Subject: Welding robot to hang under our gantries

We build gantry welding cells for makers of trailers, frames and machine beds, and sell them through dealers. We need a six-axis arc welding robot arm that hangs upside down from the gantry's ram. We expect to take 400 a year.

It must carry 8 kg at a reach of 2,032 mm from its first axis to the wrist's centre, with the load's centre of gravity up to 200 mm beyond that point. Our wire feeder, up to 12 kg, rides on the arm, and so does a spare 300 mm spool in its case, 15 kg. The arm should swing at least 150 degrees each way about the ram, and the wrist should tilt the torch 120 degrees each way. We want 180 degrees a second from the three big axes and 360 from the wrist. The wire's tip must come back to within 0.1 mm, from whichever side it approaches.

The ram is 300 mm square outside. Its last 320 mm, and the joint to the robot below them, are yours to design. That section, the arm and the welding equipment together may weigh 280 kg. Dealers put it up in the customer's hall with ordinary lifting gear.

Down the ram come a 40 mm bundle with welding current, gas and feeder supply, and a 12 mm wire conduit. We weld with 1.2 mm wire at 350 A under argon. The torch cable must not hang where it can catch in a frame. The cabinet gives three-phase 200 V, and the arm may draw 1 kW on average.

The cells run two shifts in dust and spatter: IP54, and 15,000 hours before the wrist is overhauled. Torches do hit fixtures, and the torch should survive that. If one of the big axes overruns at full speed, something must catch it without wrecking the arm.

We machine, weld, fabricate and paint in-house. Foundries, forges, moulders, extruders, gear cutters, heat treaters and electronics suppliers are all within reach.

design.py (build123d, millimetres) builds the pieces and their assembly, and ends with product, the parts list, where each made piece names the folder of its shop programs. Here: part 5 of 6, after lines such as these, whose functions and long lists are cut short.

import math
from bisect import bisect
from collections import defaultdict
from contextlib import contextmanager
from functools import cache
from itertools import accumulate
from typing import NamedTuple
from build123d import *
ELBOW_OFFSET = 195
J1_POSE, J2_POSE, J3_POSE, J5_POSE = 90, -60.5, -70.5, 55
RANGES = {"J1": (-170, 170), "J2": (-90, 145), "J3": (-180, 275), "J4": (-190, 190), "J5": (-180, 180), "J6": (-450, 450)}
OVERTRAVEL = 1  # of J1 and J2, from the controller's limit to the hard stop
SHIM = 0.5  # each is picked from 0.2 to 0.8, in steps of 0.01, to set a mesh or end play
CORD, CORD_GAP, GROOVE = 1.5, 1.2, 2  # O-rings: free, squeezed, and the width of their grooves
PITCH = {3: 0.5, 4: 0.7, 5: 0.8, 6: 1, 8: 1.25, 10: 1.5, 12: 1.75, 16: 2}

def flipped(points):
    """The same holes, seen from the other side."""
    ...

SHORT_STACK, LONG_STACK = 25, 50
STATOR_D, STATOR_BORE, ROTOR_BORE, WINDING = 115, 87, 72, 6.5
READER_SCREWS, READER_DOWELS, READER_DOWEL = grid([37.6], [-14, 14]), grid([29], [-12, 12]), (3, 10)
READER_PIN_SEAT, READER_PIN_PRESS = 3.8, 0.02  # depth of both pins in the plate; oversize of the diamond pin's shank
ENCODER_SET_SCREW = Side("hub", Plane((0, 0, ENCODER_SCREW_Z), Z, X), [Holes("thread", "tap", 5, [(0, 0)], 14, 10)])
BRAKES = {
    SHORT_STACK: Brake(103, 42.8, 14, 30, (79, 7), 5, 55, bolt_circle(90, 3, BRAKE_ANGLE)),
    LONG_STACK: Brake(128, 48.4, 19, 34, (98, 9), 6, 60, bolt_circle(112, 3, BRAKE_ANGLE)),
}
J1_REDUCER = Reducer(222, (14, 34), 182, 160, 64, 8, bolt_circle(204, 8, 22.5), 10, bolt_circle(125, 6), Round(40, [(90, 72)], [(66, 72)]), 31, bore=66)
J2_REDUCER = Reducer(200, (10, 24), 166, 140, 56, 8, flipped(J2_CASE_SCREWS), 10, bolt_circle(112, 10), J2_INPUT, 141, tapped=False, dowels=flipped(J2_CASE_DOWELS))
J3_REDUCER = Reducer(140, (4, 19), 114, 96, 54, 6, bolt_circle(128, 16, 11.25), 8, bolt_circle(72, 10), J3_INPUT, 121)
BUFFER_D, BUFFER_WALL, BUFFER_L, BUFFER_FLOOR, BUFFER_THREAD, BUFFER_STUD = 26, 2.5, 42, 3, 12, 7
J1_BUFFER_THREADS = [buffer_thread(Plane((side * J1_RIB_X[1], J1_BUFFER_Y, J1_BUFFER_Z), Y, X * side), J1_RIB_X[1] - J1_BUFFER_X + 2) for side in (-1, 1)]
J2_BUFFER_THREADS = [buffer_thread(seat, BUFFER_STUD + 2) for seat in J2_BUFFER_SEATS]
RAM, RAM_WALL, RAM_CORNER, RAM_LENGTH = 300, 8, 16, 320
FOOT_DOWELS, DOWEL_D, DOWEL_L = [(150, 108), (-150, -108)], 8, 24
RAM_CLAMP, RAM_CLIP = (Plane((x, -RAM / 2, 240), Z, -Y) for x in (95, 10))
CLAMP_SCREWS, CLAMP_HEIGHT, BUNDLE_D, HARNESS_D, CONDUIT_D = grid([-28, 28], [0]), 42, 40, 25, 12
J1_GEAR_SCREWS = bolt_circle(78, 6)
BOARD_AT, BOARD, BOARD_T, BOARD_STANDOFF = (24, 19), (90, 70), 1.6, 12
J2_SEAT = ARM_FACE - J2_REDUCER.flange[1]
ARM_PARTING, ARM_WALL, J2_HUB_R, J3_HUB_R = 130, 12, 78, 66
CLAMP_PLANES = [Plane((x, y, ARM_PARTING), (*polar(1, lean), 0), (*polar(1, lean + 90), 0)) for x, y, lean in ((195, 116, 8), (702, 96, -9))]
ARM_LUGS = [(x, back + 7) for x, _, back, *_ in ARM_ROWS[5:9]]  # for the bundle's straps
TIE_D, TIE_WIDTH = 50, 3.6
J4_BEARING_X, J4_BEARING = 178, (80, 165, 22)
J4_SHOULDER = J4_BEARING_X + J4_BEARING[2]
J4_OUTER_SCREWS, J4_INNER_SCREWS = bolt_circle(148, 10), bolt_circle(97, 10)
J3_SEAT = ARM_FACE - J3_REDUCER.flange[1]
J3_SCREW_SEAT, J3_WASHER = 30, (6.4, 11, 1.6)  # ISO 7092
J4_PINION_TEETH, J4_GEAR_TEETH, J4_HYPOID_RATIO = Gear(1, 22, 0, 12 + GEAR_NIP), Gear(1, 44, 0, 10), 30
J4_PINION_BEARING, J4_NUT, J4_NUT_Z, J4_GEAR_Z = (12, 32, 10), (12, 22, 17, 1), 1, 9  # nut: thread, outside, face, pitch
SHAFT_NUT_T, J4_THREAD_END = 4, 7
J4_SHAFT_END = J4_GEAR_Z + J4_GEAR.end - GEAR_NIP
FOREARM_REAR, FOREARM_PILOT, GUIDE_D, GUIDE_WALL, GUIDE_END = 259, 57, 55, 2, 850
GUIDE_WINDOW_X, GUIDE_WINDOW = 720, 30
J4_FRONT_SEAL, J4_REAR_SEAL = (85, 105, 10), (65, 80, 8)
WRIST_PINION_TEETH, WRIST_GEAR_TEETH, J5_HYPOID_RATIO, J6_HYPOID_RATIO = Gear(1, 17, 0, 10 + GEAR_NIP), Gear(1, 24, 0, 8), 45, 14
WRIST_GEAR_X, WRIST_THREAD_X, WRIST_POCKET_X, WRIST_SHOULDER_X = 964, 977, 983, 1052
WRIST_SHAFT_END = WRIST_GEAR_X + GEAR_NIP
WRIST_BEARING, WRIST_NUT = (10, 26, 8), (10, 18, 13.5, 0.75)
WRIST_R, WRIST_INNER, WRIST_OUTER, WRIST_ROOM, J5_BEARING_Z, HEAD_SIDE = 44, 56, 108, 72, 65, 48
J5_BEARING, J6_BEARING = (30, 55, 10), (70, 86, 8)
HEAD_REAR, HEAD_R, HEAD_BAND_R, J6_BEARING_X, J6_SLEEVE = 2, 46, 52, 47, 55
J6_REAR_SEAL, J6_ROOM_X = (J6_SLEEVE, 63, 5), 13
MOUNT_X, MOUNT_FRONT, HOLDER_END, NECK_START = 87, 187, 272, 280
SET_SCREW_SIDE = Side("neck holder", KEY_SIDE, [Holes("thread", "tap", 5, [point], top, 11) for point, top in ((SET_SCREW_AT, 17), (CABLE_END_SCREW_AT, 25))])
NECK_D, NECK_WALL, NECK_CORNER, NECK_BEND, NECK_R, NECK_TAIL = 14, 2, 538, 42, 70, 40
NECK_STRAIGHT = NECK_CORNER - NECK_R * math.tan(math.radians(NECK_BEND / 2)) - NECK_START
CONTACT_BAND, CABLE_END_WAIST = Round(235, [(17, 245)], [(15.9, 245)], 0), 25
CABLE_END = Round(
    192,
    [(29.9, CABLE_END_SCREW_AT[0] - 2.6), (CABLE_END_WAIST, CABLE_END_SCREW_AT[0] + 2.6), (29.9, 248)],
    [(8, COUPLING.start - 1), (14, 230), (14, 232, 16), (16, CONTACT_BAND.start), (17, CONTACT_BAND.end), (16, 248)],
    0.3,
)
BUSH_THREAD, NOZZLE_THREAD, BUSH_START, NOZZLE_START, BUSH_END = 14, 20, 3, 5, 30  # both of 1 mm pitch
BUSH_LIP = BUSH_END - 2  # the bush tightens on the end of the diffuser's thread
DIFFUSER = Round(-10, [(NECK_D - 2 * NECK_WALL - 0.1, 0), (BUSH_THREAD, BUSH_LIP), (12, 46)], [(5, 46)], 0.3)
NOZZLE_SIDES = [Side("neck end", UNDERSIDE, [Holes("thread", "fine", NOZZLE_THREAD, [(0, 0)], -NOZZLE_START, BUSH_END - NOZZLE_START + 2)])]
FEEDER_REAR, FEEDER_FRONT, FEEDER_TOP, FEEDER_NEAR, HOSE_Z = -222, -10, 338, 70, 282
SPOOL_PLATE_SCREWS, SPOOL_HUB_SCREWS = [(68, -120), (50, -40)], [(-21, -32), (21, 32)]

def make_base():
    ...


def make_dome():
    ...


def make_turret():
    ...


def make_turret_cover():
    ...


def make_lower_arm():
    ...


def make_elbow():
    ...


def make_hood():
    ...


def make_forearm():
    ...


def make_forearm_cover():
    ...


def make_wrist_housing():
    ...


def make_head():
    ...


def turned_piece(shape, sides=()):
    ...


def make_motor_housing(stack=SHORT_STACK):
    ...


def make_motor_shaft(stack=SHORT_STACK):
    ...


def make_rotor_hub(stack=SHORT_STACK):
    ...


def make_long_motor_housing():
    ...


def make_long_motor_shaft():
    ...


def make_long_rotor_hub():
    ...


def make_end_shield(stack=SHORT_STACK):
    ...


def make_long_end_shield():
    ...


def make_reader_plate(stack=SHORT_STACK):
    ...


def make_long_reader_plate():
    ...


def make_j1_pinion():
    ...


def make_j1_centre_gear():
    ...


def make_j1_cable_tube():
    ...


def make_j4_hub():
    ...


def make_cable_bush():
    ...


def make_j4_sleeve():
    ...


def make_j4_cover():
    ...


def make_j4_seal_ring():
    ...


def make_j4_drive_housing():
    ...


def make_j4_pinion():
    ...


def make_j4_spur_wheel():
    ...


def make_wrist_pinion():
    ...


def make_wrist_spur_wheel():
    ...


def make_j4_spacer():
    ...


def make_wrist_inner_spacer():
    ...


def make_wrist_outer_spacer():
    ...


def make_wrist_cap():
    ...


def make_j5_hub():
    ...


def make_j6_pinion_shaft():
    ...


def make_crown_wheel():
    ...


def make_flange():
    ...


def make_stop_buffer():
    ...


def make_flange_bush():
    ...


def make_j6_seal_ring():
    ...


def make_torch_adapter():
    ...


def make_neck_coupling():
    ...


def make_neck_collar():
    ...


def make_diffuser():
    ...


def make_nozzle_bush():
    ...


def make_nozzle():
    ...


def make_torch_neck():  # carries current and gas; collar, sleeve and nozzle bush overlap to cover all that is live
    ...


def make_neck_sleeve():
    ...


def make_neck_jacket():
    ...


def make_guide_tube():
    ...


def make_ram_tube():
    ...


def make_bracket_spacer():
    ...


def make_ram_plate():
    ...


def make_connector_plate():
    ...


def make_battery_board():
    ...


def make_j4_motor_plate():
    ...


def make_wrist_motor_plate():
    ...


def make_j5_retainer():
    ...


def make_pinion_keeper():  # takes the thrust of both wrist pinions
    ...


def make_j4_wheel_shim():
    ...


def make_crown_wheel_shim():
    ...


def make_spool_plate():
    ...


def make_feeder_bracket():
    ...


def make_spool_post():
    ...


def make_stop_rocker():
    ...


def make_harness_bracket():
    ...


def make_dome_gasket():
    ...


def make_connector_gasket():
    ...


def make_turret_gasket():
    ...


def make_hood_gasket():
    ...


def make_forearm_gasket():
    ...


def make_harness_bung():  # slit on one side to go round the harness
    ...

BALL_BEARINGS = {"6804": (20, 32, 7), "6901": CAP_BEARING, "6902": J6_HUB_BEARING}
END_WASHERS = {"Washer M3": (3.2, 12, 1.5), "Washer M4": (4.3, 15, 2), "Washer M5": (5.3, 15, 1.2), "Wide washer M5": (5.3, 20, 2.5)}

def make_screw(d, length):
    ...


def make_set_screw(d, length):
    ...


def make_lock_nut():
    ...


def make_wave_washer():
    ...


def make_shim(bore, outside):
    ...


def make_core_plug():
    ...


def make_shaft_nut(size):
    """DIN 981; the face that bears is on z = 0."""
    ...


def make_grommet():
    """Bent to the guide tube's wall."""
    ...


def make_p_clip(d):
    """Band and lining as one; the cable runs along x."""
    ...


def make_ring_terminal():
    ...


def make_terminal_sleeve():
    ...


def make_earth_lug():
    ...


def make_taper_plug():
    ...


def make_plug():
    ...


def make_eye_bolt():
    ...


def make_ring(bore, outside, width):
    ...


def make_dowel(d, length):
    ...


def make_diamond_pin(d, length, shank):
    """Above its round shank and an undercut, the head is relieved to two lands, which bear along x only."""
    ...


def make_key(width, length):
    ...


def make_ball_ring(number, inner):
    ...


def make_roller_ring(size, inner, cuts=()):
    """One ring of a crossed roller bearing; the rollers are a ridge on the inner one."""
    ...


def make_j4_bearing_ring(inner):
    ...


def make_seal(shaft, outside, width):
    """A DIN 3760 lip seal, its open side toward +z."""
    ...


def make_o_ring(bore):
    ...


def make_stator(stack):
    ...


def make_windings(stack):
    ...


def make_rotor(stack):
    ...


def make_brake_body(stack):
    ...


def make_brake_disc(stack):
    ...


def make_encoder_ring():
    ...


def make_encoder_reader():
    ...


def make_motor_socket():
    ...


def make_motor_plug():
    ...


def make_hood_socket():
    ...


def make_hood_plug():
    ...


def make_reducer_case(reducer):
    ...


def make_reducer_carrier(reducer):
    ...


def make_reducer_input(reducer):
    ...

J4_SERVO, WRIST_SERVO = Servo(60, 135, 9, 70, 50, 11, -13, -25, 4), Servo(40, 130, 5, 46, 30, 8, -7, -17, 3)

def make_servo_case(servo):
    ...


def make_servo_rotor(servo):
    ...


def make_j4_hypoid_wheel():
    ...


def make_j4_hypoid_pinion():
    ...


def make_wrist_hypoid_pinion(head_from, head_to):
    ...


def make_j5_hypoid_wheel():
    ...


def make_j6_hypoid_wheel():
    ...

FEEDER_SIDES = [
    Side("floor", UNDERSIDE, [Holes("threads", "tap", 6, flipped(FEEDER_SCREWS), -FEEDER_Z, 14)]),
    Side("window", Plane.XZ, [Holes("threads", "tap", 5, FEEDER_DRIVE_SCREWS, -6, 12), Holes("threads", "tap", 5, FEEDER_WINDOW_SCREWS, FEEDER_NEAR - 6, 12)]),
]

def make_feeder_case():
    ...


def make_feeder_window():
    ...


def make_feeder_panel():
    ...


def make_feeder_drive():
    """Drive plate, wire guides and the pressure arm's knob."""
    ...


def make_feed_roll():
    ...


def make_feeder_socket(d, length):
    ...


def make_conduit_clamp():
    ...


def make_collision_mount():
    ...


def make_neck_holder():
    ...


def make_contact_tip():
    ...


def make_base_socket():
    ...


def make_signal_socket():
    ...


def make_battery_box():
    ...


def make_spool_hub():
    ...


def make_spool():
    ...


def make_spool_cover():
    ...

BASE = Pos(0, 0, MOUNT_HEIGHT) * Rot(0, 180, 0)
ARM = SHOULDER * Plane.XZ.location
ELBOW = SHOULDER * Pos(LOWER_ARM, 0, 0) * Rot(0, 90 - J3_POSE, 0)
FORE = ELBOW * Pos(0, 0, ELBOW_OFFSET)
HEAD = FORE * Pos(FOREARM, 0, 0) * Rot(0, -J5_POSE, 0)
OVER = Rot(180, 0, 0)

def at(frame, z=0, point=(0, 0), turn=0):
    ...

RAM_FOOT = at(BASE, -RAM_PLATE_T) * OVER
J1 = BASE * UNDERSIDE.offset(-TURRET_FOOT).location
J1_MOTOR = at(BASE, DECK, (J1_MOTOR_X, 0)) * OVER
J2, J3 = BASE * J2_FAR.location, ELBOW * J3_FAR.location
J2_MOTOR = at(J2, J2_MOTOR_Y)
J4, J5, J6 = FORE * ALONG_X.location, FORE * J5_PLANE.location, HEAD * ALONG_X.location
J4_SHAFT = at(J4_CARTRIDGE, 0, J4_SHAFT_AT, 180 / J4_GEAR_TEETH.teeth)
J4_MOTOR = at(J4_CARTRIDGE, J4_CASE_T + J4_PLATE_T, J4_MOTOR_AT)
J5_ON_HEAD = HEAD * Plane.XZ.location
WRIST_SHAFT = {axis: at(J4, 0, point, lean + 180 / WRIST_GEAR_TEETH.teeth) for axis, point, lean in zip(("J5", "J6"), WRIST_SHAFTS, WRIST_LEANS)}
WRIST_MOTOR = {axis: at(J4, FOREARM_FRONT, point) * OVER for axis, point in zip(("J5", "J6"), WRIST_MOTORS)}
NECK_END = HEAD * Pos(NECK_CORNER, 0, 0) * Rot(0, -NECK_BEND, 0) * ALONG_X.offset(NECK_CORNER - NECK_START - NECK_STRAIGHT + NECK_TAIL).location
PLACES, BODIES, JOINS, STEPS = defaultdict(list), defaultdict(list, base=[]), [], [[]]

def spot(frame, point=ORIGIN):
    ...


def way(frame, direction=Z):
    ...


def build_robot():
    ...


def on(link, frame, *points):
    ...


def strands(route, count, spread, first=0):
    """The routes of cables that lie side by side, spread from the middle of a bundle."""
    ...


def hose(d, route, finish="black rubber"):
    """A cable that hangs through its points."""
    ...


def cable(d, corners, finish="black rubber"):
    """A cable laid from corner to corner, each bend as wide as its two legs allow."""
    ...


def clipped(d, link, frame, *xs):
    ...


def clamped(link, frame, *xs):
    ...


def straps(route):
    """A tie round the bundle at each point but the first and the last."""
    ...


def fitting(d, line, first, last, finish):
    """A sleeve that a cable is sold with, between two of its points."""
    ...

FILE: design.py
def welding_cables():
    clamps = [point for plane in CLAMP_PLANES for point in clamped("lower arm", ARM * plane.location, -20, 20)]
    bundle_end = clamped("base", RAM_FOOT * RAM_CLAMP.location, RAM_LENGTH - RAM_CLAMP.origin.Z, -20)
    wire_end = clipped(CONDUIT_D, "base", RAM_FOOT * RAM_CLIP.location, -20, 0, RAM_LENGTH - RAM_CLIP.origin.Z)
    drop = bundle_end + on("base", BASE, (105, 194, -190), (200, 200, -95), (265, 130, 40), (235, 120, 170), (155, 175, 270))
    round_turret = on("turret", BASE, (20, 205, 352), (-100, 168, 354), (-152, 95, 353), (-142, 28, 357), (-106, -22, 366), (-92, -66, 374), (-110, -112, 383))
    back = clamps[:2] + on("lower arm", ARM, *((x, y + TIE_D - BUNDLE_D / 2 - 2, ARM_PARTING) for x, y in ARM_LUGS)) + clamps[2:]
    over_hub = on("lower arm", ARM, (795, 95, 165), (825, -30, 220)) + on("elbow", ELBOW, (80, -272, 134), (149, -282, 175), (220, -260, 195), (290, -185, 195), (305, -80, 112))
    round_elbow = on("elbow", ELBOW, (305, 5, 98), (310, 85, 130), (305, 110, 230))
    current, gas, control = strands(drop + round_turret + back + over_hub + round_elbow, 3, 11, 150)
    current += on("elbow", ELBOW, (278, 80, 345), (205, 20, 410), (135, -25, 380), (100, -48, 303), (62, -40, 252), (FEEDER_FRONT, -36, 245))
    gas += on("elbow", ELBOW, (274, 70, 305), (215, 35, 337), (140, 10, 315), (78, 8, HOSE_Z))
    control += on("elbow", ELBOW, (288, 58, 325), (225, 20, 358), (145, -4, 330), (78, -8, HOSE_Z + 6))
    inlet = on("elbow", ELBOW, (FEEDER_REAR - 68, 0, ELBOW_OFFSET), (-308, 0, 198), (-430, 0, 219), (-540, 0, 235), (-570, 0, 238))
    loop = on("elbow", ELBOW, (-615, 0, 244), (-637, 0, 249), (-684, 0, 270), (-714, 0, 310)) + on("elbow", BASE, (-1300, 0, 1420), (-1200, 0, 1528), (-1040, 10, 1562), (-830, 90, 1488))
    rise = on("turret", BASE, (-640, 240, 1336), (-430, 370, 1110), (-210, 410, 850), (-20, 390, 605)) + on("base", BASE, (116, 300, 410), (211, 250, 196), (215, 255, -9), (110, 255, -110), (22, 185, -190)) + wire_end
    # The torch cable's slack lies in a bow beside the wrist housing
    torch = on("elbow", FORE, (FEEDER_FRONT + 22, 0, 0), (100, 0, 0)) + on("forearm", FORE, (300, 0, 0), (GUIDE_WINDOW_X, 0, 0), (GUIDE_END - 1, -11, 23), (922, 46, -104), (1088, 37, -106))
    torch += on("head", HEAD, (20, -8, 0)) + on("tool", HEAD, (120, 0, 0), (CABLE_END.start, 0, 0))
    liner = on("tool", HEAD, (CABLE_END.start, 0, 0), (NECK_START + NECK_STRAIGHT - 20, 0, 0), (NECK_START + NECK_STRAIGHT, 0, 0))
    liner += on("tool", NECK_END, (0, 0, -NECK_TAIL), (0, 0, -20), (0, 0, DIFFUSER.end - 8))
    guide, conduit = hose(24, inlet, "#d8d8d0 plastic"), hose(CONDUIT_D, inlet[-1:] + loop + rise, "#35507a plastic")
    lanyards = [hose(2, on("elbow", ELBOW, *points)) for points in (((66, 0, HOSE_Z + 22), (45, 0, 399), (39, 0, 428)), ((8, 0, HOSE_Z + 22), (6, 0, 352), (4, 0, 392)))]
    return [
        hose(20, current), hose(14, gas, "#3c4a58 rubber"), hose(18, control), *straps(over_hub), guide, conduit, cable(28, torch), hose(4.5, liner, "steel"),
        *(fitting(d, line, first, last, finish) for d, line, first, last, finish in (
            (30, guide, 0, 1, "#d8d8d0 plastic"),  # union nuts
            (30, guide, 3, 4, "#d8d8d0 plastic"),
            (19, conduit, 0, 1, "black plastic"),  # quick coupling
            (13, conduit, 1, 2, "brass"),  # its nipple
            (17, conduit, 2, 4, "black rubber"),  # kink guard
        )),
        *lanyards, *(fitting(20, lanyard, 1, 2, "black rubber") for lanyard in lanyards),  # the feeder's dust caps
    ]


# ---------------------------------------------------------------- Pieces
IRON, CAST_ALU, ALU, BRASS = "ductile iron", "aluminium A356", "aluminium 6061-T6", "brass C360"
STEEL, SHAFT_STEEL, GEAR_STEEL = "mild steel S235", "steel C45", "case-hardening steel 16MnCr5"
STRONG_STEEL, STAINLESS, RUBBER = "structural steel S355", "stainless steel 304", "rubber NBR"
YELLOW, BLACK, BEIGE = "#f2be12 paint", "#1c1d21 paint", "#c9b8a8 paint"


def made(folder, material, finish, **more):
    return {"folder": folder, "material": material, "finish": finish, **more}


def unit(name, *parts):
    """The parts of one bought unit: (piece, material, finish, grams, its threads if any)."""
    return {piece: {"bought": name, "material": material, "finish": finish, "grams": grams, **({"threads": threads[0]} if threads else {})} for piece, material, finish, grams, *threads in parts}


def threads(d, start, end, points=((0, 0),), male=False, pitch=None):
    return [{"male": male, "d": d, "pitch": pitch or PITCH[d], "from": [*point, start], "to": [*point, end]} for point in points]


def side_threads(side):
    ends = lambda cut, point: {end: list(side.plane.from_local_coords((*point, z))) for end, z in (("from", cut.top), ("to", cut.top - cut.depth))}
    return [{"male": False, "d": cut.d, "pitch": cut.pitch, **ends(cut, point)} for cut in side.cuts for point in cut.points]


def reducer_unit(axis, reducer, torque, grams, case_finish="blackened steel"):
    name = f"cycloidal reducer {reducer.flange_d}{', hollow' * bool(reducer.bore)}, {reducer.ratio} to 1, {torque} N m, sealed, with main bearings"
    case_threads = [threads(reducer.case_screw, *reducer.flange[::-1], reducer.case_points)] * reducer.tapped
    input_threads = [threads(5, reducer.sleeve.end, reducer.sleeve.end - 10, J1_GEAR_SCREWS)] * bool(reducer.bore)
    parts = zip(("case", "carrier", "input"), (case_finish, "steel", "steel"), grams, (case_threads, [], input_threads))
    return unit(name, *((f"{axis} reducer {part}", "hardened steel", finish, mass, *tapped) for part, finish, mass, tapped in parts))


def frameless_unit(size, stack, torque, amps, grams):
    parts = ("stator", "laminated silicon steel", "steel"), ("windings", "copper, potted", "copper"), ("rotor", "steel ring with neodymium magnets", "nickel")
    name = f"frameless servo motor {STATOR_D} x {stack}, bore {ROTOR_BORE}, {torque} N m at {amps} A, wound for 200 V"
    return unit(name, *((f"{size} {part}", material, finish, mass) for (part, material, finish), mass in zip(parts, grams)))


def brake_unit(size, stack, torque, grams):
    brake = BRAKES[stack]
    name = f"spring-applied brake {torque} N m, 24 V, bore {brake.bore}, {brake.d} x {brake.length}, with centring sleeves and rear register"
    return unit(name, (f"{size} brake body", STEEL, "zinc steel", grams[0]), (f"{size} brake disc", "steel hub, disc with linings", "black linings", grams[1]))


def servo_unit(piece, servo, rating, grams):
    shaft = (f"{piece} shaft", "steel", "steel", grams[1], threads(servo.end_thread, servo.tip, servo.tip + 11))
    return unit(f"AC servo motor 200 V, {rating}, flange {servo.square}, IP67, with 24 V brake and absolute encoder", (piece, "aluminium, steel and copper", BLACK, grams[0]), shaft)


def hypoid_unit(axis, ratio, grams, end_thread):
    pinion = (f"{axis} hypoid pinion", "hardened steel", "steel", grams[1], end_thread)
    return unit(f"hypoid reducer set {ratio} to 1, lapped as a pair", (f"{axis} hypoid wheel", "hardened steel", "steel", grams[0]), pinion)


def roller_unit(axis, name, grams, *inner_threads):
    return unit(name, (f"{axis} bearing outer ring", "bearing steel", "ground steel", grams[0]), (f"{axis} bearing inner ring", "bearing steel", "ground steel", grams[1], *inner_threads))


MADE = {
    "Base": made("base", IRON, BLACK, threads=[thread for side in J1_BUFFER_THREADS for thread in side_threads(side)]),
    "Base dome": made("dome", CAST_ALU, BLACK),
    "Ram plate": made("ram_plate", STEEL, BEIGE),
    "Ram tube": made("ram_tube", STEEL, BEIGE),
    "Connector plate": made("connector_plate", STEEL, BLACK),
    "Battery board": made("battery_board", "FR4", "green plastic"),
    "Turret": made("turret", IRON, YELLOW, threads=[thread for side in J2_BUFFER_THREADS for thread in side_threads(side)]),
    "Turret cover": made("turret_cover", CAST_ALU, YELLOW),
    "J1 cable tube": made("j1_cable_tube", SHAFT_STEEL, "steel"),
    "J1 centre gear": made("j1_centre_gear", GEAR_STEEL, "steel"),
    "J1 pinion": made("j1_pinion", GEAR_STEEL, "steel"),

    "Short motor housing": made("motor_housing", ALU, "aluminium"),
    "Long motor housing": made("long_motor_housing", ALU, "aluminium"),
    "Short motor shaft": made("motor_shaft", SHAFT_STEEL, "steel"),
    "Long motor shaft": made("long_motor_shaft", SHAFT_STEEL, "steel"),
    "Short rotor hub": made("rotor_hub", SHAFT_STEEL, "steel"),
    "Long rotor hub": made("long_rotor_hub", SHAFT_STEEL, "steel"),
    "Short end shield": made("end_shield", SHAFT_STEEL, "steel"),
    "Long end shield": made("long_end_shield", SHAFT_STEEL, "steel"),
    "Short reader plate": made("reader_plate", STEEL, "zinc steel"),
    "Long reader plate": made("long_reader_plate", STEEL, "zinc steel"),
    "Lower arm": made("lower_arm", CAST_ALU, YELLOW),
    "Elbow": made("elbow", CAST_ALU, YELLOW),
    "Elbow hood": made("hood", CAST_ALU, YELLOW),
    "J4 hub": made("j4_hub", SHAFT_STEEL, "steel"),
    "J4 sleeve": made("j4_sleeve", SHAFT_STEEL, "steel"),
    "Cable bush": made("cable_bush", "acetal (POM)", "black plastic"),
    "J4 cover": made("j4_cover", ALU, BLACK),
    "J4 seal ring": made("j4_seal_ring", ALU, BLACK),
    "J4 drive housing": made("j4_drive_housing", ALU, BLACK),
    "J4 motor plate": made("j4_motor_plate", ALU, BLACK),
    "J4 pinion": made("j4_pinion", GEAR_STEEL, "steel"),
    "J4 spur wheel": made("j4_spur_wheel", GEAR_STEEL, "steel"),
    "Forearm": made("forearm", CAST_ALU, YELLOW),
    "Forearm cover": made("forearm_cover", CAST_ALU, YELLOW),
    "Guide tube": made("guide_tube", "aluminium 6063-T6", "black anodised aluminium"),
    "Wrist housing": made("wrist_housing", CAST_ALU, BLACK),
    "Wrist cap": made("wrist_cap", ALU, BLACK),
    "Wrist motor plate": made("wrist_motor_plate", STEEL, YELLOW),
    "Wrist pinion": made("wrist_pinion", GEAR_STEEL, "steel"),
    "Wrist spur wheel": made("wrist_spur_wheel", GEAR_STEEL, "steel"),
    "J4 bearing spacer": made("j4_spacer", SHAFT_STEEL, "steel"),
    "Wrist inner spacer": made("wrist_inner_spacer", SHAFT_STEEL, "steel"),
    "Wrist outer spacer": made("wrist_outer_spacer", SHAFT_STEEL, "steel"),
    "J5 retainer": made("j5_retainer", STEEL, "zinc steel"),
    "J5 hub": made("j5_hub", SHAFT_STEEL, "steel"),
    "Wrist head": made("head", CAST_ALU, BLACK),
    "J6 pinion shaft": made("j6_pinion_shaft", GEAR_STEEL, "steel"),
    "Crown wheel": made("crown_wheel", GEAR_STEEL, "steel"),
    "Tool flange": made("flange", SHAFT_STEEL, "blackened steel"),
    "Flange bush": made("flange_bush", "acetal (POM)", "black plastic"),
    "J6 seal ring": made("j6_seal_ring", ALU, BLACK),
    "Pinion keeper": made("pinion_keeper", STRONG_STEEL, "zinc steel"),
    "J4 wheel shim": made("j4_wheel_shim", STAINLESS, "steel"),
    "Crown wheel shim": made("crown_wheel_shim", STAINLESS, "steel"),
    "Base dome gasket": made("dome_gasket", RUBBER, "black rubber"),
    "Connector plate gasket": made("connector_gasket", RUBBER, "black rubber"),
    "Turret cover gasket": made("turret_gasket", RUBBER, "black rubber"),
    "Elbow hood gasket": made("hood_gasket", RUBBER, "black rubber"),
    "Forearm cover gasket": made("forearm_gasket", RUBBER, "black rubber"),
    "Harness bung": made("harness_bung", RUBBER, "black rubber"),
    "Harness bracket": made("harness_bracket", STEEL, YELLOW),
    "Stop buffer": made("stop_buffer", "aluminium 6063-T6", "black anodised aluminium", threads=threads(BUFFER_THREAD, GROOVE, BUFFER_STUD, male=True, pitch=1)),
    "Stop rocker": made("stop_rocker", STRONG_STEEL, BLACK),
    "Torch adapter": made("torch_adapter", "phenolic laminate", "black plastic"),
    "Neck coupling": made("neck_coupling", BRASS, "silver"),
    "Neck collar": made("neck_collar", "phenolic laminate", "brown plastic"),
    "Torch neck": made("torch_neck", "copper", "copper"),
    "Neck jacket": made("neck_jacket", STAINLESS, "steel"),
    "Gas diffuser": made("diffuser", BRASS, "brass", threads=threads(BUSH_THREAD, BUSH_LIP, BUSH_START, male=True, pitch=1)),
    "Gas nozzle": made("nozzle", "copper", "nickel", threads=side_threads(NOZZLE_SIDES[0])),
    "Feeder bracket": made("feeder_bracket", STEEL, BLACK),
    "Bracket spacer": made("bracket_spacer", ALU, "dark grey paint"),
    "Spool post": made("spool_post", STEEL, BLACK),
    "Spool plate": made("spool_plate", STEEL, BLACK),
}
WRIST_PINION_THREADS = threads(3, WRIST_SHAFT_END, WRIST_SHAFT_END + 11) + threads(WRIST_NUT[0], WRIST_THREAD_X, WRIST_POCKET_X + 1.5, male=True, pitch=WRIST_NUT[3])
UNITS = [
    frameless_unit("Short", SHORT_STACK, 4.3, 7, (549, 370, 367)),
    frameless_unit("Long", LONG_STACK, 8.2, 14, (1097, 370, 683)),
    brake_unit("Short", SHORT_STACK, 8, (1356, 144)),
    brake_unit("Long", LONG_STACK, 16, (2344, 255)),
    unit("wave spring washer for bearing 6201, 31.6 x 26.4 x 0.4, 50 N", ("Wave washer", "spring steel", "bright steel", 0.74)),
    unit("magnetic encoder ring and reader 41, bore 12, absolute 18 bit, multi-turn with a 16 bit counter on a 6 V backup input, 5 V", ("Encoder reader", "zinc die casting", "zinc", 32), ("Encoder ring", STEEL, "blackened steel", 108, side_threads(ENCODER_SET_SCREW))),
    unit("keyed hybrid motor socket with latching plug, 4 power and 7 signal contacts, 400 V, 30 A", ("Motor socket", "PA6", "white plastic", 8), ("Motor plug", "PA6", "black plastic", 9)),
    unit(
        "keyed hybrid bulkhead socket M17 with plug, 4 power and 7 signal contacts, 400 V, 20 A, IP67",
        ("Hood socket", "brass", "nickel", 35, threads(16, 0, -6, male=True, pitch=1.5)),
        ("Hood plug", "brass", "nickel", 50),
    ),
    reducer_unit("J1", J1_REDUCER, 490, (4800, 7600, 800)),
    reducer_unit("J2", J2_REDUCER, 900, (3100, 6100, 120), YELLOW),
    reducer_unit("J3", J3_REDUCER, 300, (1500, 2900, 220)),
    servo_unit("J4 motor", J4_SERVO, "400 W, 1.27 N m", (1400, 300)),
    servo_unit("Wrist motor", WRIST_SERVO, "200 W, 0.48 N m", (680, 130)),
    hypoid_unit("J4", J4_HYPOID_RATIO, (1050, 85), threads(4, J4_SHAFT_END, J4_SHAFT_END - 11) + threads(J4_NUT[0], J4_THREAD_END, J4_NUT_Z - 2, male=True, pitch=J4_NUT[3])),
    hypoid_unit("J5", J5_HYPOID_RATIO, (105, 80), WRIST_PINION_THREADS),
    hypoid_unit("J6", J6_HYPOID_RATIO, (105, 85), WRIST_PINION_THREADS),
    roller_unit("J4", "bolted crossed roller bearing 80 x 165 x 22, static 50.9 kN", (1479, 1121), threads(5, J4_BEARING[2], 0, J4_INNER_SCREWS)),
    roller_unit("J5", "crossed roller bearing 30 x 55 x 10, split outer ring, 8.36 kN", (71, 49)),
    roller_unit("J6", "slim crossed roller bearing 70 x 86 x 8, 9.8 kN", (56, 54)),
    *(unit(f"angular contact ball bearing {number} B, 40 degrees, for sets with light preload, {rating}", *((f"Bearing {number} {ring} ring", "bearing steel", "ground steel", mass) for ring, mass in zip(("inner", "outer"), grams)))
      for number, rating, grams in (("7000", "C 4.6 kN, C0 2.1 kN", (7, 13)), ("7201", "C 7.6 kN, C0 3.8 kN", (13, 23)))),
    *(unit(f"shaft nut DIN981 {name}, M{d}x{pitch}", (f"Shaft nut M{d}", "steel", "steel", grams, threads(d, 0, SHAFT_NUT_T, pitch=pitch)))
      for name, (d, _, _, pitch), grams in (("KM0", WRIST_NUT, 4), ("KM1", J4_NUT, 7))),
    unit(
        "robot wire feeder, four rolls, 42 V, 500 A, with gas valve",
        ("Feeder case", "PC-ABS", "#a3232b plastic", 3400, [thread for side in FEEDER_SIDES for thread in side_threads(side)]),
        ("Feeder window", "PC", "clear", 150),
        ("Feeder panel", "PC", "black plastic", 20),
        ("Feeder drive", "aluminium", "dark grey paint", 450),
        ("Feed roll", "hardened steel", "steel", 120),
        ("Torch socket", "brass", "nickel", 150),
        ("Hose socket", "PA6", "black plastic", 200),
        ("Wire inlet", "brass", "nickel", 90),
    ),
    unit(
        "torch collision mount with switch and insulated neck holder, hollow, gives way at 15 N m",
        ("Collision mount", "aluminium", BLACK, 1170),
        ("Neck holder", "PPS-GF40", "black plastic", 130, side_threads(SET_SCREW_SIDE)),
        ("Collision mount ring", "aluminium", "aluminium", 19),
    ),
    unit(
        "spool case for 300 mm wire spools, with hub and empty spool",
        ("Spool hub", "PA6-GF30", "black plastic", 320, threads(6, 0, 14, flipped(SPOOL_HUB_SCREWS)) + threads(6, 124, 104)),
        ("Spool", "PS", "black plastic", 560),
        ("Spool cover", "PC", "clear", 480),
    ),
    unit("torch cable's crimped end socket, 16 mm, with louvred contact band, gas-tight, 500 A", ("Torch cable end", "brass", "silver", 260), ("Contact band", "beryllium copper", "silver", 2)),
    unit(
        "nozzle insulator M14x1 in M20x1, alumina ceramic, 1000 C",
        ("Nozzle bush", "ceramic", "white ceramic", 24, threads(BUSH_THREAD, BUSH_START, BUSH_LIP, pitch=1) + threads(NOZZLE_THREAD, BUSH_END, NOZZLE_START, male=True, pitch=1)),
    ),
    unit("insulating sleeve 14 x 15, glass braid in silicone, 2.5 kV, 260 C", ("Neck sleeve", "silicone", "#b9b4ac plastic", 9)),
    unit("contact tip M6 for 1.2 mm wire", ("Contact tip", "copper", "copper", 13, threads(6, 0, -8, male=True))),
    unit("conduit clamp 42 mm on a foot", ("Conduit clamp", "PA6", "black plastic", 45)),
    *(unit(f"rubber-lined cable clamp DIN 3016, {d} x 12, for M5", (f"P-clip {d}", "zinc steel", "zinc steel", grams)) for d, grams in ((HARNESS_D, 11.7), (CONDUIT_D, 7))),
    unit("rubber grommet 30 x 24 x 2, bent to a 55 mm tube", ("Grommet", "rubber", "black rubber", 4.2)),
    unit("crimp ring terminal M5, yellow, 4-6 mm2", ("Earth terminal", "copper, tinned", "tin", 1.41), ("Terminal sleeve", "pvc", "yellow plastic", 0.19)),
    unit("uninsulated crimp lug DIN 46234, 2.5 mm2 for M4", ("Earth lug", "copper, tinned", "tin", 0.7)),
    unit("diamond locating pin 3 x 10, oversize press-in shank, hardened and ground", ("Diamond pin 3x10", "hardened steel", "steel", 0.42)),
    unit("core plug DIN443 45, steel cup", ("Core plug", STEEL, YELLOW, 25)),
    unit("flat sealing ring DIN 7603 10 x 14 x 1, copper, for M10", ("Sealing ring", "copper", "copper", 0.65)),
    *(unit(f"shim ring {d} x {outside} x {SHIM}, steel, DIN 988", (f"Shim {d}x{outside}", "steel", "steel", grams))
      for d, outside, grams in ((12, 18, 0.55), (17, 24, 0.9), (19, 26, 1), (22, 32, 1.7), (30, 42, 2.7))),
    unit("cable tie 3.6 x 200", ("Cable tie", "PA6", "white plastic", 0.7)),
    unit("rectangular bulkhead socket, size 16 B, 40 contacts and earth, keyed, 500 V, 16 A each, IP65", ("Base socket", "aluminium", "grey paint", 240)),
    unit("signal flange socket M23, 17 contacts, keyed, screened, IP67", ("Signal socket", "brass", "nickel", 45)),
    unit("battery box with four AA cells, 6 V", ("Battery box", "ABS", "black plastic", 125)),
    unit("spacer sleeve 3.2 x 6 x 12", ("Board spacer", "PA6", "white plastic", 0.3)),
    unit("eye bolt DIN580 M12, 340 kg, steel C15E, zinc-plated", ("Eye bolt", "forged steel C15E", "zinc steel", 170, threads(12, 0, -20.5, male=True))),
    unit("small washer ISO7092 M6, 300 HV", ("Hard washer M6", "hardened steel", "blackened steel", 0.8)),
    unit("taper screw plug DIN906 M10x1, steel, hexagon socket 5", ("Taper plug", STEEL, "blackened steel", 4, threads(10, 0, -8, male=True, pitch=1))),
    unit("screw plug DIN908 M10x1, steel, hexagon socket 5", ("Grease plug", STEEL, "blackened steel", 7.3, threads(10, 0, -8, male=True, pitch=1))),
    *(unit(f"rotary shaft seal {d} x {outside} x {width}, type A, nbr", (f"Seal {d}x{outside}", "rubber", "black rubber", grams))
      for d, outside, width, grams in ((20, 35, 7, 10), (35, 52, 7, 16), (*J6_REAR_SEAL, 7), (60, 80, 8, 36), (*J4_REAR_SEAL, 28), (75, 85, 5, 12), (*J4_FRONT_SEAL, 58))),
    *(unit(f"parallel key DIN6885 A {width} x {width} x {length}, steel C45", (f"Key {width}x{length}", SHAFT_STEEL, "steel", grams))
      for width, length, grams in ((2, 8, 0.24), (4, 10, 1.1), (4, 16, 1.9), (5, 16, 2.9), (5, 18, 3.3), (6, 16, 4.2), (6, 25, 6.7))),
    unit("large washer ISO7093 M5", ("Washer M5", STEEL, "zinc steel", 1.5)),
    *(unit("hardened washer {} x {} x {}, 45 HRC".format(*END_WASHERS[washer]), (washer, "hardened steel", "blackened steel", grams))
      for washer, grams in (("Washer M3", 1.2), ("Washer M4", 2.5), ("Wide washer M5", 5.7))),
    {f"Bearing {number} {ring} ring": {"bought": f"BEARING {number}"} for number in BALL_BEARINGS for ring in ("inner", "outer")},
    {"Dowel 3x10": {"bought": "ISO2338 3x10"}, "Dowel 4x16": {"bought": "ISO2338 4x16"}, "Dowel 8x24": {"bought": "ISO2338 8x24"}, "Set screw": {"bought": "ISO4026 M5x8"}, "Lock nut": {"bought": "ISO7040 M6"}},
]


# ---------------------------------------------------------------- Motion
def hinge(name, parent, link, frame, pose=0):
    joint = {"name": name, "type": "hinge", "on": parent, "moves": link, "at": spot(frame), "axis": way(frame)}
    return {**joint, "range": [end - pose for end in RANGES[name]]} if name in RANGES else joint


def spur_stage(pinion_link, wheel_link, pinion, wheel, between):
    return {"follows": pinion_link, "drive": wheel_link, "ratio": -wheel.teeth / pinion.teeth, "between": between}


def bought_stage(follows, drive, ratio, *between):
    return {"follows": follows, "drive": drive, "ratio": ratio, "between": [f"{piece}-1" for piece in between], "unit": True}


def drive(joint, by, rated, peak, speed, **more):
    return {"joint": joint, "by": by, "rated": rated, "peak": peak, "speed": speed, "brake": True, **more}


TORCH_LIFTED, OVER_SEAM = (0, 3, -4, 0, 0, 0), (-11.6, 55, 20.2, 16.8, 82.2, 264)
HALF_SEAM = [
    (-11.6, 51.8, 21.5, 15.6, 78.1, 262),
    (-5.2, 43.1, 14.4, 7.8, 84.3, 210),
    (5.2, 43.1, 14.4, -7.8, 84.3, 150),
    (11.6, 51.8, 21.5, -15.6, 78.1, 98),
    (11.4, 62.1, 31.2, -13.8, 70.6, 60),
    (6.7, 69.4, 39.1, -7.6, 65.1, 29),
    (0, 72, 42.1, 0, 62.9, 0),
]


def other_way(angles):
    return [angle * sign for angle, sign in zip(angles, (-1, 1, 1, -1, 1, -1))]


def move(angles, seconds, **more):
    return {"move": dict(zip(RANGES, angles)), "seconds": seconds, **more}


def copies(name, piece):
    return [place * piece for place in PLACES[name]]


if __name__ == "__main__":
    build_robot()
    assembly = Compound(children=[
        *copies("Base", make_base()),  # Base
        *copies("Base dome", make_dome()),  # Base dome
        *copies("Ram plate", make_ram_plate()),  # Ram plate
        *copies("Ram tube", make_ram_tube()),  # Ram tube
        *copies("Connector plate", make_connector_plate()),  # Connector plate
        *copies("Battery board", make_battery_board()),  # Battery board
        *copies("Turret", make_turret()),  # Turret
        *copies("Turret cover", make_turret_cover()),  # Turret cover
        *copies("J1 cable tube", make_j1_cable_tube()),  # J1 cable tube
        *copies("J1 centre gear", make_j1_centre_gear()),  # J1 centre gear
        *copies("J1 pinion", make_j1_pinion()),  # J1 pinion
        *copies("Short motor housing", make_motor_housing()),  # Short motor housing
        *copies("Long motor housing", make_long_motor_housing()),  # Long motor housing
        *copies("Short motor shaft", make_motor_shaft()),  # Short motor shaft
        *copies("Long motor shaft", make_long_motor_shaft()),  # Long motor shaft
        *copies("Short rotor hub", make_rotor_hub()),  # Short rotor hub
        *copies("Long rotor hub", make_long_rotor_hub()),  # Long rotor hub
        *copies("Short end shield", make_end_shield()),  # Short end shield
        *copies("Long end shield", make_long_end_shield()),  # Long end shield
        *copies("Short reader plate", make_reader_plate()),  # Short reader plate
        *copies("Long reader plate", make_long_reader_plate()),  # Long reader plate
        *copies("Lower arm", make_lower_arm()),  # Lower arm
        *copies("Elbow", make_elbow()),  # Elbow
        *copies("Elbow hood", make_hood()),  # Elbow hood
        *copies("J4 hub", make_j4_hub()),  # J4 hub
        *copies("J4 sleeve", make_j4_sleeve()),  # J4 sleeve
        *copies("Cable bush", make_cable_bush()),  # Cable bush
        *copies("J4 cover", make_j4_cover()),  # J4 cover
        *copies("J4 seal ring", make_j4_seal_ring()),  # J4 seal ring
        *copies("J4 drive housing", make_j4_drive_housing()),  # J4 drive housing
        *copies("J4 motor plate", make_j4_motor_plate()),  # J4 motor plate
        *copies("J4 pinion", make_j4_pinion()),  # J4 pinion
        *copies("J4 spur wheel", make_j4_spur_wheel()),  # J4 spur wheel
        *copies("Forearm", make_forearm()),  # Forearm
        *copies("Forearm cover", make_forearm_cover()),  # Forearm cover
        *copies("Guide tube", make_guide_tube()),  # Guide tube
        *copies("Wrist housing", make_wrist_housing()),  # Wrist housing
        *copies("Wrist cap", make_wrist_cap()),  # Wrist cap
        *copies("Wrist motor plate", make_wrist_motor_plate()),  # Wrist motor plate
        *copies("Wrist pinion", make_wrist_pinion()),  # Wrist pinion
        *copies("Wrist spur wheel", make_wrist_spur_wheel()),  # Wrist spur wheel
        *copies("J4 bearing spacer", make_j4_spacer()),  # J4 bearing spacer
        *copies("Wrist inner spacer", make_wrist_inner_spacer()),  # Wrist inner spacer
        *copies("Wrist outer spacer", make_wrist_outer_spacer()),  # Wrist outer spacer
        *copies("J5 retainer", make_j5_retainer()),  # J5 retainer
        *copies("J5 hub", make_j5_hub()),  # J5 hub
        *copies("Wrist head", make_head()),  # Wrist head
        *copies("J6 pinion shaft", make_j6_pinion_shaft()),  # J6 pinion shaft
        *copies("Crown wheel", make_crown_wheel()),  # Crown wheel
        *copies("Tool flange", make_flange()),  # Tool flange
        *copies("Flange bush", make_flange_bush()),  # Flange bush
        *copies("J6 seal ring", make_j6_seal_ring()),  # J6 seal ring
        *copies("Pinion keeper", make_pinion_keeper()),  # Pinion keeper
        *copies("J4 wheel shim", make_j4_wheel_shim()),  # J4 wheel shim
        *copies("Crown wheel shim", make_crown_wheel_shim()),  # Crown wheel shim
        *copies("Base dome gasket", make_dome_gasket()),  # Base dome gasket
        *copies("Connector plate gasket", make_connector_gasket()),  # Connector plate gasket
        *copies("Turret cover gasket", make_turret_gasket()),  # Turret cover gasket
        *copies("Elbow hood gasket", make_hood_gasket()),  # Elbow hood gasket
        *copies("Forearm cover gasket", make_forearm_gasket()),  # Forearm cover gasket
        *copies("Harness bung", make_harness_bung()),  # Harness bung
        *copies("Harness bracket", make_harness_bracket()),  # Harness bracket
        *copies("Stop buffer", make_stop_buffer()),  # Stop buffer
        *copies("Stop rocker", make_stop_rocker()),  # Stop rocker
        *copies("Torch adapter", make_torch_adapter()),  # Torch adapter
        *copies("Neck coupling", make_neck_coupling()),  # Neck coupling
        *copies("Torch neck", make_torch_neck()),  # Torch neck
        *copies("Neck collar", make_neck_collar()),  # Neck collar
        *copies("Neck sleeve", make_neck_sleeve()),  # Neck sleeve
        *copies("Neck jacket", make_neck_jacket()),  # Neck jacket
        *copies("Gas diffuser", make_diffuser()),  # Gas diffuser
        *copies("Nozzle bush", make_nozzle_bush()),  # Nozzle bush
        *copies("Gas nozzle", make_nozzle()),  # Gas nozzle
        *copies("Feeder bracket", make_feeder_bracket()),  # Feeder bracket
        *copies("Bracket spacer", make_bracket_spacer()),  # Bracket spacer
        *copies("Spool post", make_spool_post()),  # Spool post
        *copies("Spool plate", make_spool_plate()),  # Spool plate
        *copies("Short stator", make_stator(SHORT_STACK)),  # Short stator
        *copies("Short windings", make_windings(SHORT_STACK)),  # Short windings
        *copies("Short rotor", make_rotor(SHORT_STACK)),  # Short rotor
        *copies("Short brake body", make_brake_body(SHORT_STACK)),  # Short brake body
        *copies("Short brake disc", make_brake_disc(SHORT_STACK)),  # Short brake disc
        *copies("Long stator", make_stator(LONG_STACK)),  # Long stator
        *copies("Long windings", make_windings(LONG_STACK)),  # Long windings
        *copies("Long rotor", make_rotor(LONG_STACK)),  # Long rotor
        *copies("Long brake body", make_brake_body(LONG_STACK)),  # Long brake body
        *copies("Long brake disc", make_brake_disc(LONG_STACK)),  # Long brake disc
        *copies("J1 reducer case", make_reducer_case(J1_REDUCER)),  # J1 reducer case
        *copies("J1 reducer carrier", make_reducer_carrier(J1_REDUCER)),  # J1 reducer carrier
        *copies("J1 reducer input", make_reducer_input(J1_REDUCER)),  # J1 reducer input
        *copies("J2 reducer case", make_reducer_case(J2_REDUCER)),  # J2 reducer case
        *copies("J2 reducer carrier", make_reducer_carrier(J2_REDUCER)),  # J2 reducer carrier
        *copies("J2 reducer input", make_reducer_input(J2_REDUCER)),  # J2 reducer input
        *copies("J3 reducer case", make_reducer_case(J3_REDUCER)),  # J3 reducer case
        *copies("J3 reducer carrier", make_reducer_carrier(J3_REDUCER)),  # J3 reducer carrier
        *copies("J3 reducer input", make_reducer_input(J3_REDUCER)),  # J3 reducer input
        *copies("Wave washer", make_wave_washer()),  # Wave washer
        *copies("Terminal sleeve", make_terminal_sleeve()),  # Terminal sleeve
        *copies("Lock nut", make_lock_nut()),  # Lock nut
        *copies("Core plug", make_core_plug()),  # Core plug
        *copies("Grommet", make_grommet()),  # Grommet
        *copies("Encoder ring", make_encoder_ring()),  # Encoder ring
        *copies("Encoder reader", make_encoder_reader()),  # Encoder reader
        *copies("Motor socket", make_motor_socket()),  # Motor socket
        *copies("Motor plug", make_motor_plug()),  # Motor plug
        *copies("Hood socket", make_hood_socket()),  # Hood socket
        *copies("Hood plug", make_hood_plug()),  # Hood plug
        *copies("J4 hypoid wheel", make_j4_hypoid_wheel()),  # J4 hypoid wheel
        *copies("J4 hypoid pinion", make_j4_hypoid_pinion()),  # J4 hypoid pinion
        *copies("J5 hypoid wheel", make_j5_hypoid_wheel()),  # J5 hypoid wheel
        *copies("J6 hypoid wheel", make_j6_hypoid_wheel()),  # J6 hypoid wheel
        *copies("Feeder case", make_feeder_case()),  # Feeder case
        *copies("Feeder window", make_feeder_window()),  # Feeder window
        *copies("Feeder panel", make_feeder_panel()),  # Feeder panel
        *copies("Feeder drive", make_feeder_drive()),  # Feeder drive
        *copies("Feed roll", make_feed_roll()),  # Feed roll
        *copies("Conduit clamp", make_conduit_clamp()),  # Conduit clamp
        *copies("Collision mount", make_collision_mount()),  # Collision mount
        *copies("Neck holder", make_neck_holder()),  # Neck holder
        *copies("Torch cable end", turned_piece(CABLE_END)),  # Torch cable end
        *copies("Contact band", turned_piece(CONTACT_BAND)),  # Contact band
        *copies("Contact tip", make_contact_tip()),  # Contact tip
        *copies("Base socket", make_base_socket()),  # Base socket
        *copies("Signal socket", make_signal_socket()),  # Signal socket
        *copies("Battery box", make_battery_box()),  # Battery box
        *copies("Spool hub", make_spool_hub()),  # Spool hub
        *copies("Spool", make_spool()),  # Spool
        *copies("Spool cover", make_spool_cover()),  # Spool cover
        *copies("Eye bolt", make_eye_bolt()),  # Eye bolt
        *copies("J5 hypoid pinion", make_wrist_hypoid_pinion(1069, 1077)),  # J5 hypoid pinion
        *copies("J6 hypoid pinion", make_wrist_hypoid_pinion(1080, 1089)),  # J6 hypoid pinion
        *copies("J4 motor", make_servo_case(J4_SERVO)),  # J4 motor
        *copies("J4 motor shaft", make_servo_rotor(J4_SERVO)),  # J4 motor shaft
        *copies("Wrist motor", make_servo_case(WRIST_SERVO)),  # Wrist motor
        *copies("Wrist motor shaft", make_servo_rotor(WRIST_SERVO)),  # Wrist motor shaft
        *copies("Torch socket", make_feeder_socket(36, 22)),  # Torch socket
        *copies("Hose socket", make_feeder_socket(46, 88)),  # Hose socket
        *copies("Wire inlet", make_feeder_socket(16, 68)),  # Wire inlet
        *copies("Collision mount ring", make_ring(106, 110, 7)),  # Collision mount ring
        *copies("Cable tie", make_ring(TIE_D - 1, TIE_D + 1, TIE_WIDTH)),  # Cable tie
        *copies("Board spacer", make_ring(3.2, 6, BOARD_STANDOFF)),  # Board spacer
        *copies("Grease plug", make_plug()),  # Grease plug
        *copies("Taper plug", make_taper_plug()),  # Taper plug
        *copies("Dowel 3x10", make_dowel(*READER_DOWEL)),  # Dowel 3x10
        *copies("Diamond pin 3x10", make_diamond_pin(*READER_DOWEL, READER_PIN_SEAT)),  # Diamond pin 3x10
        *copies("Dowel 4x16", make_dowel(4, 16)),  # Dowel 4x16
        *copies("Dowel 8x24", make_dowel(DOWEL_D, DOWEL_L)),  # Dowel 8x24
        *copies("J4 bearing inner ring", make_j4_bearing_ring(True)),  # J4 bearing inner ring
        *copies("J5 bearing inner ring", make_roller_ring(J5_BEARING, True)),  # J5 bearing inner ring
        *copies("J6 bearing inner ring", make_roller_ring(J6_BEARING, True)),  # J6 bearing inner ring
        *copies("Bearing 6804 inner ring", make_ball_ring("6804", True)),  # Bearing 6804 inner ring
        *copies("Bearing 7201 inner ring", make_ball_ring("7201", True)),  # Bearing 7201 inner ring
        *copies("Bearing 7000 inner ring", make_ball_ring("7000", True)),  # Bearing 7000 inner ring
        *copies("Bearing 6902 inner ring", make_ball_ring("6902", True)),  # Bearing 6902 inner ring
        *copies("Bearing 6901 inner ring", make_ball_ring("6901", True)),  # Bearing 6901 inner ring
        *copies("J4 bearing outer ring", make_j4_bearing_ring(False)),  # J4 bearing outer ring
        *copies("J5 bearing outer ring", make_roller_ring(J5_BEARING, False)),  # J5 bearing outer ring
        *copies("J6 bearing outer ring", make_roller_ring(J6_BEARING, False)),  # J6 bearing outer ring
        *copies("Bearing 6804 outer ring", make_ball_ring("6804", False)),  # Bearing 6804 outer ring
        *copies("Bearing 7201 outer ring", make_ball_ring("7201", False)),  # Bearing 7201 outer ring
        *copies("Bearing 7000 outer ring", make_ball_ring("7000", False)),  # Bearing 7000 outer ring
        *copies("Bearing 6902 outer ring", make_ball_ring("6902", False)),  # Bearing 6902 outer ring
        *copies("Bearing 6901 outer ring", make_ball_ring("6901", False)),  # Bearing 6901 outer ring
        *copies("Seal 20x35", make_seal(20, 35, 7)),  # Seal 20x35
        *copies("Seal 35x52", make_seal(35, 52, 7)),  # Seal 35x52
        *copies("Seal 55x63", make_seal(*J6_REAR_SEAL)),  # Seal 55x63
        *copies("Seal 60x80", make_seal(60, 80, 8)),  # Seal 60x80
        *copies("Seal 65x80", make_seal(*J4_REAR_SEAL)),  # Seal 65x80
        *copies("Seal 75x85", make_seal(75, 85, 5)),  # Seal 75x85
        *copies("Seal 85x105", make_seal(*J4_FRONT_SEAL)),  # Seal 85x105
        *copies("Key 2x8", make_key(2, 8)),  # Key 2x8
        *copies("Key 4x10", make_key(4, 10)),  # Key 4x10
        *copies("Key 4x16", make_key(4, 16)),  # Key 4x16
        *copies("Key 5x16", make_key(5, 16)),  # Key 5x16
        *copies("Key 5x18", make_key(5, 18)),  # Key 5x18
        *copies("Key 6x16", make_key(6, 16)),  # Key 6x16
        *copies("Key 6x25", make_key(6, 25)),  # Key 6x25
        *copies("Washer M3", make_ring(*END_WASHERS["Washer M3"])),  # Washer M3
        *copies("Washer M4", make_ring(*END_WASHERS["Washer M4"])),  # Washer M4
        *copies("Washer M5", make_ring(*END_WASHERS["Washer M5"])),  # Washer M5
        *copies("Wide washer M5", make_ring(*END_WASHERS["Wide washer M5"])),  # Wide washer M5
        *copies("Set screw", make_set_screw(5, 8)),  # Set screw
        *copies("Hard washer M6", make_ring(*J3_WASHER)),  # Hard washer M6
        *copies("Shaft nut M10", make_shaft_nut(WRIST_NUT)),  # Shaft nut M10
        *copies("Shaft nut M12", make_shaft_nut(J4_NUT)),  # Shaft nut M12
        *copies("Earth lug", make_earth_lug()),  # Earth lug
        *copies("Earth terminal", make_ring_terminal()),  # Earth terminal
        *copies("Sealing ring", make_ring(10.2, 14, 1)),  # Sealing ring
        *copies("P-clip 25", make_p_clip(HARNESS_D)),  # P-clip 25
        *copies("P-clip 12", make_p_clip(CONDUIT_D)),  # P-clip 12
        *copies("O-ring 11x1.5", make_o_ring(11)),  # O-ring 11x1.5
        *copies("O-ring 39x1.5", make_o_ring(39)),  # O-ring 39x1.5
        *copies("O-ring 47x1.5", make_o_ring(47)),  # O-ring 47x1.5
        *copies("O-ring 52x1.5", make_o_ring(52)),  # O-ring 52x1.5
        *copies("O-ring 69x1.5", make_o_ring(69)),  # O-ring 69x1.5
        *copies("O-ring 111x1.5", make_o_ring(111)),  # O-ring 111x1.5
        *copies("O-ring 117x1.5", make_o_ring(117)),  # O-ring 117x1.5
        *copies("O-ring 163x1.5", make_o_ring(163)),  # O-ring 163x1.5
        *copies("O-ring 164x1.5", make_o_ring(164)),  # O-ring 164x1.5
        *copies("O-ring 179x1.5", make_o_ring(179)),  # O-ring 179x1.5
        *copies("Shim 12x18", make_shim(12, 18)),  # Shim 12x18
        *copies("Shim 17x24", make_shim(17, 24)),  # Shim 17x24
        *copies("Shim 19x26", make_shim(19, 26)),  # Shim 19x26
        *copies("Shim 22x32", make_shim(22, 32)),  # Shim 22x32
        *copies("Shim 30x42", make_shim(30, 42)),  # Shim 30x42
        *copies("Screw M3x6", make_screw(3, 6)),  # Screw M3x6
        *copies("Screw M3x10", make_screw(3, 10)),  # Screw M3x10
        *copies("Screw M3x12", make_screw(3, 12)),  # Screw M3x12
        *copies("Screw M3x16", make_screw(3, 16)),  # Screw M3x16
        *copies("Screw M4x10", make_screw(4, 10)),  # Screw M4x10
        *copies("Screw M4x12", make_screw(4, 12)),  # Screw M4x12
        *copies("Screw M4x16", make_screw(4, 16)),  # Screw M4x16
        *copies("Screw M4x20", make_screw(4, 20)),  # Screw M4x20
        *copies("Screw M5x10", make_screw(5, 10)),  # Screw M5x10
        *copies("Screw M5x12", make_screw(5, 12)),  # Screw M5x12
        *copies("Screw M5x16", make_screw(5, 16)),  # Screw M5x16
        *copies("Screw M5x20", make_screw(5, 20)),  # Screw M5x20
        *copies("Screw M5x30", make_screw(5, 30)),  # Screw M5x30

        *copies("Screw M5x45", make_screw(5, 45)),  # Screw M5x45
        *copies("Screw M5x55", make_screw(5, 55)),  # Screw M5x55
        *copies("Screw M6x16", make_screw(6, 16)),  # Screw M6x16
        *copies("Screw M6x20", make_screw(6, 20)),  # Screw M6x20
        *copies("Screw M6x30", make_screw(6, 30)),  # Screw M6x30
        *copies("Screw M6x45", make_screw(6, 45)),  # Screw M6x45
        *copies("Screw M6x60", make_screw(6, 60)),  # Screw M6x60
        *copies("Screw M6x80", make_screw(6, 80)),  # Screw M6x80
        *copies("Screw M8x12", make_screw(8, 12)),  # Screw M8x12
        *copies("Screw M8x30", make_screw(8, 30)),  # Screw M8x30
        *copies("Screw M8x50", make_screw(8, 50)),  # Screw M8x50
        *copies("Screw M8x80", make_screw(8, 80)),  # Screw M8x80
        *copies("Screw M10x50", make_screw(10, 50)),  # Screw M10x50
        *copies("Screw M16x45", make_screw(16, 45)),  # Screw M16x45
    ])
    product = {
        "name": "Inverted six-axis arc welding robot",
        "yearly": 400,
        "pieces": {
            **MADE,
            **{piece: entry for parts in UNITS for piece, entry in parts.items()},
            **{piece: {"bought": f"ISO4762 {piece.split()[1]}", "finish": "blackened steel"} for piece in PLACES if piece.startswith("Screw")},
            "Screw M8x30": {"bought": "ISO4762 M8x30", "finish": YELLOW},  # painted with the J2 reducer's flange
            **{piece: {"bought": f"ORING {piece.split()[1]}"} for piece in PLACES if piece.startswith("O-ring")},
        },
        "bodies": dict(BODIES),
        "joins": JOINS,
        # The controller keeps the ranges, and with the torch cable in the wrist holds J5 to 140 and J6 to 270 degrees each way.
        # J1 and J2 meet their buffered stops just behind its limits. J3 has more than a turn, which no fixed stop allows:
        # the controller's interference check halts it at -90 and 240, before the forearm reaches the turret.
        "joints": [
            hinge("J1", "base", "turret", J1 * OVER, J1_POSE),
            hinge("J2", "turret", "lower arm", at(J2, -J2_SEAT), J2_POSE),
            hinge("J3", "lower arm", "elbow", at(J3, -J3_SEAT) * OVER, J3_POSE),
            hinge("J4", "elbow", "forearm", at(J4, J4_SHOULDER)),
            hinge("J5", "forearm", "head", at(J5, J5_BEARING_Z), J5_POSE),
            hinge("J6", "head", "tool", at(J6, J6_BEARING_X)),
            *(hinge(link, parent, link, frame) for link, parent, frame in (
                ("J1 centre gear", "base", J1),
                ("J1 rotor", "base", J1_MOTOR),
                ("J2 rotor", "turret", J2_MOTOR),
                ("J3 rotor", "elbow", J3),
                ("J4 pinion shaft", "elbow", J4_SHAFT),
                ("J4 rotor", "elbow", J4_MOTOR),
                ("J6 cross shaft", "head", at(J5_ON_HEAD, HEAD_SIDE)),
                *((f"{axis} pinion shaft", "forearm", at(frame, WRIST_POCKET_X) * OVER) for axis, frame in WRIST_SHAFT.items()),
                *((f"{axis} rotor", "forearm", frame) for axis, frame in WRIST_MOTOR.items()),
            )),
        ],
        "stops": [
            {"joint": joint, "at": end + side * OVERTRAVEL - pose, "between": [dog, stop]}
            for joint, pose, dog, stops in (("J1", J1_POSE, "Turret-1", ["Stop rocker-1"] * 2), ("J2", J2_POSE, "Lower arm-1", ["Stop buffer-3", "Stop buffer-4"]))
            for side, end, stop in zip((-1, 1), RANGES[joint], stops)
        ],
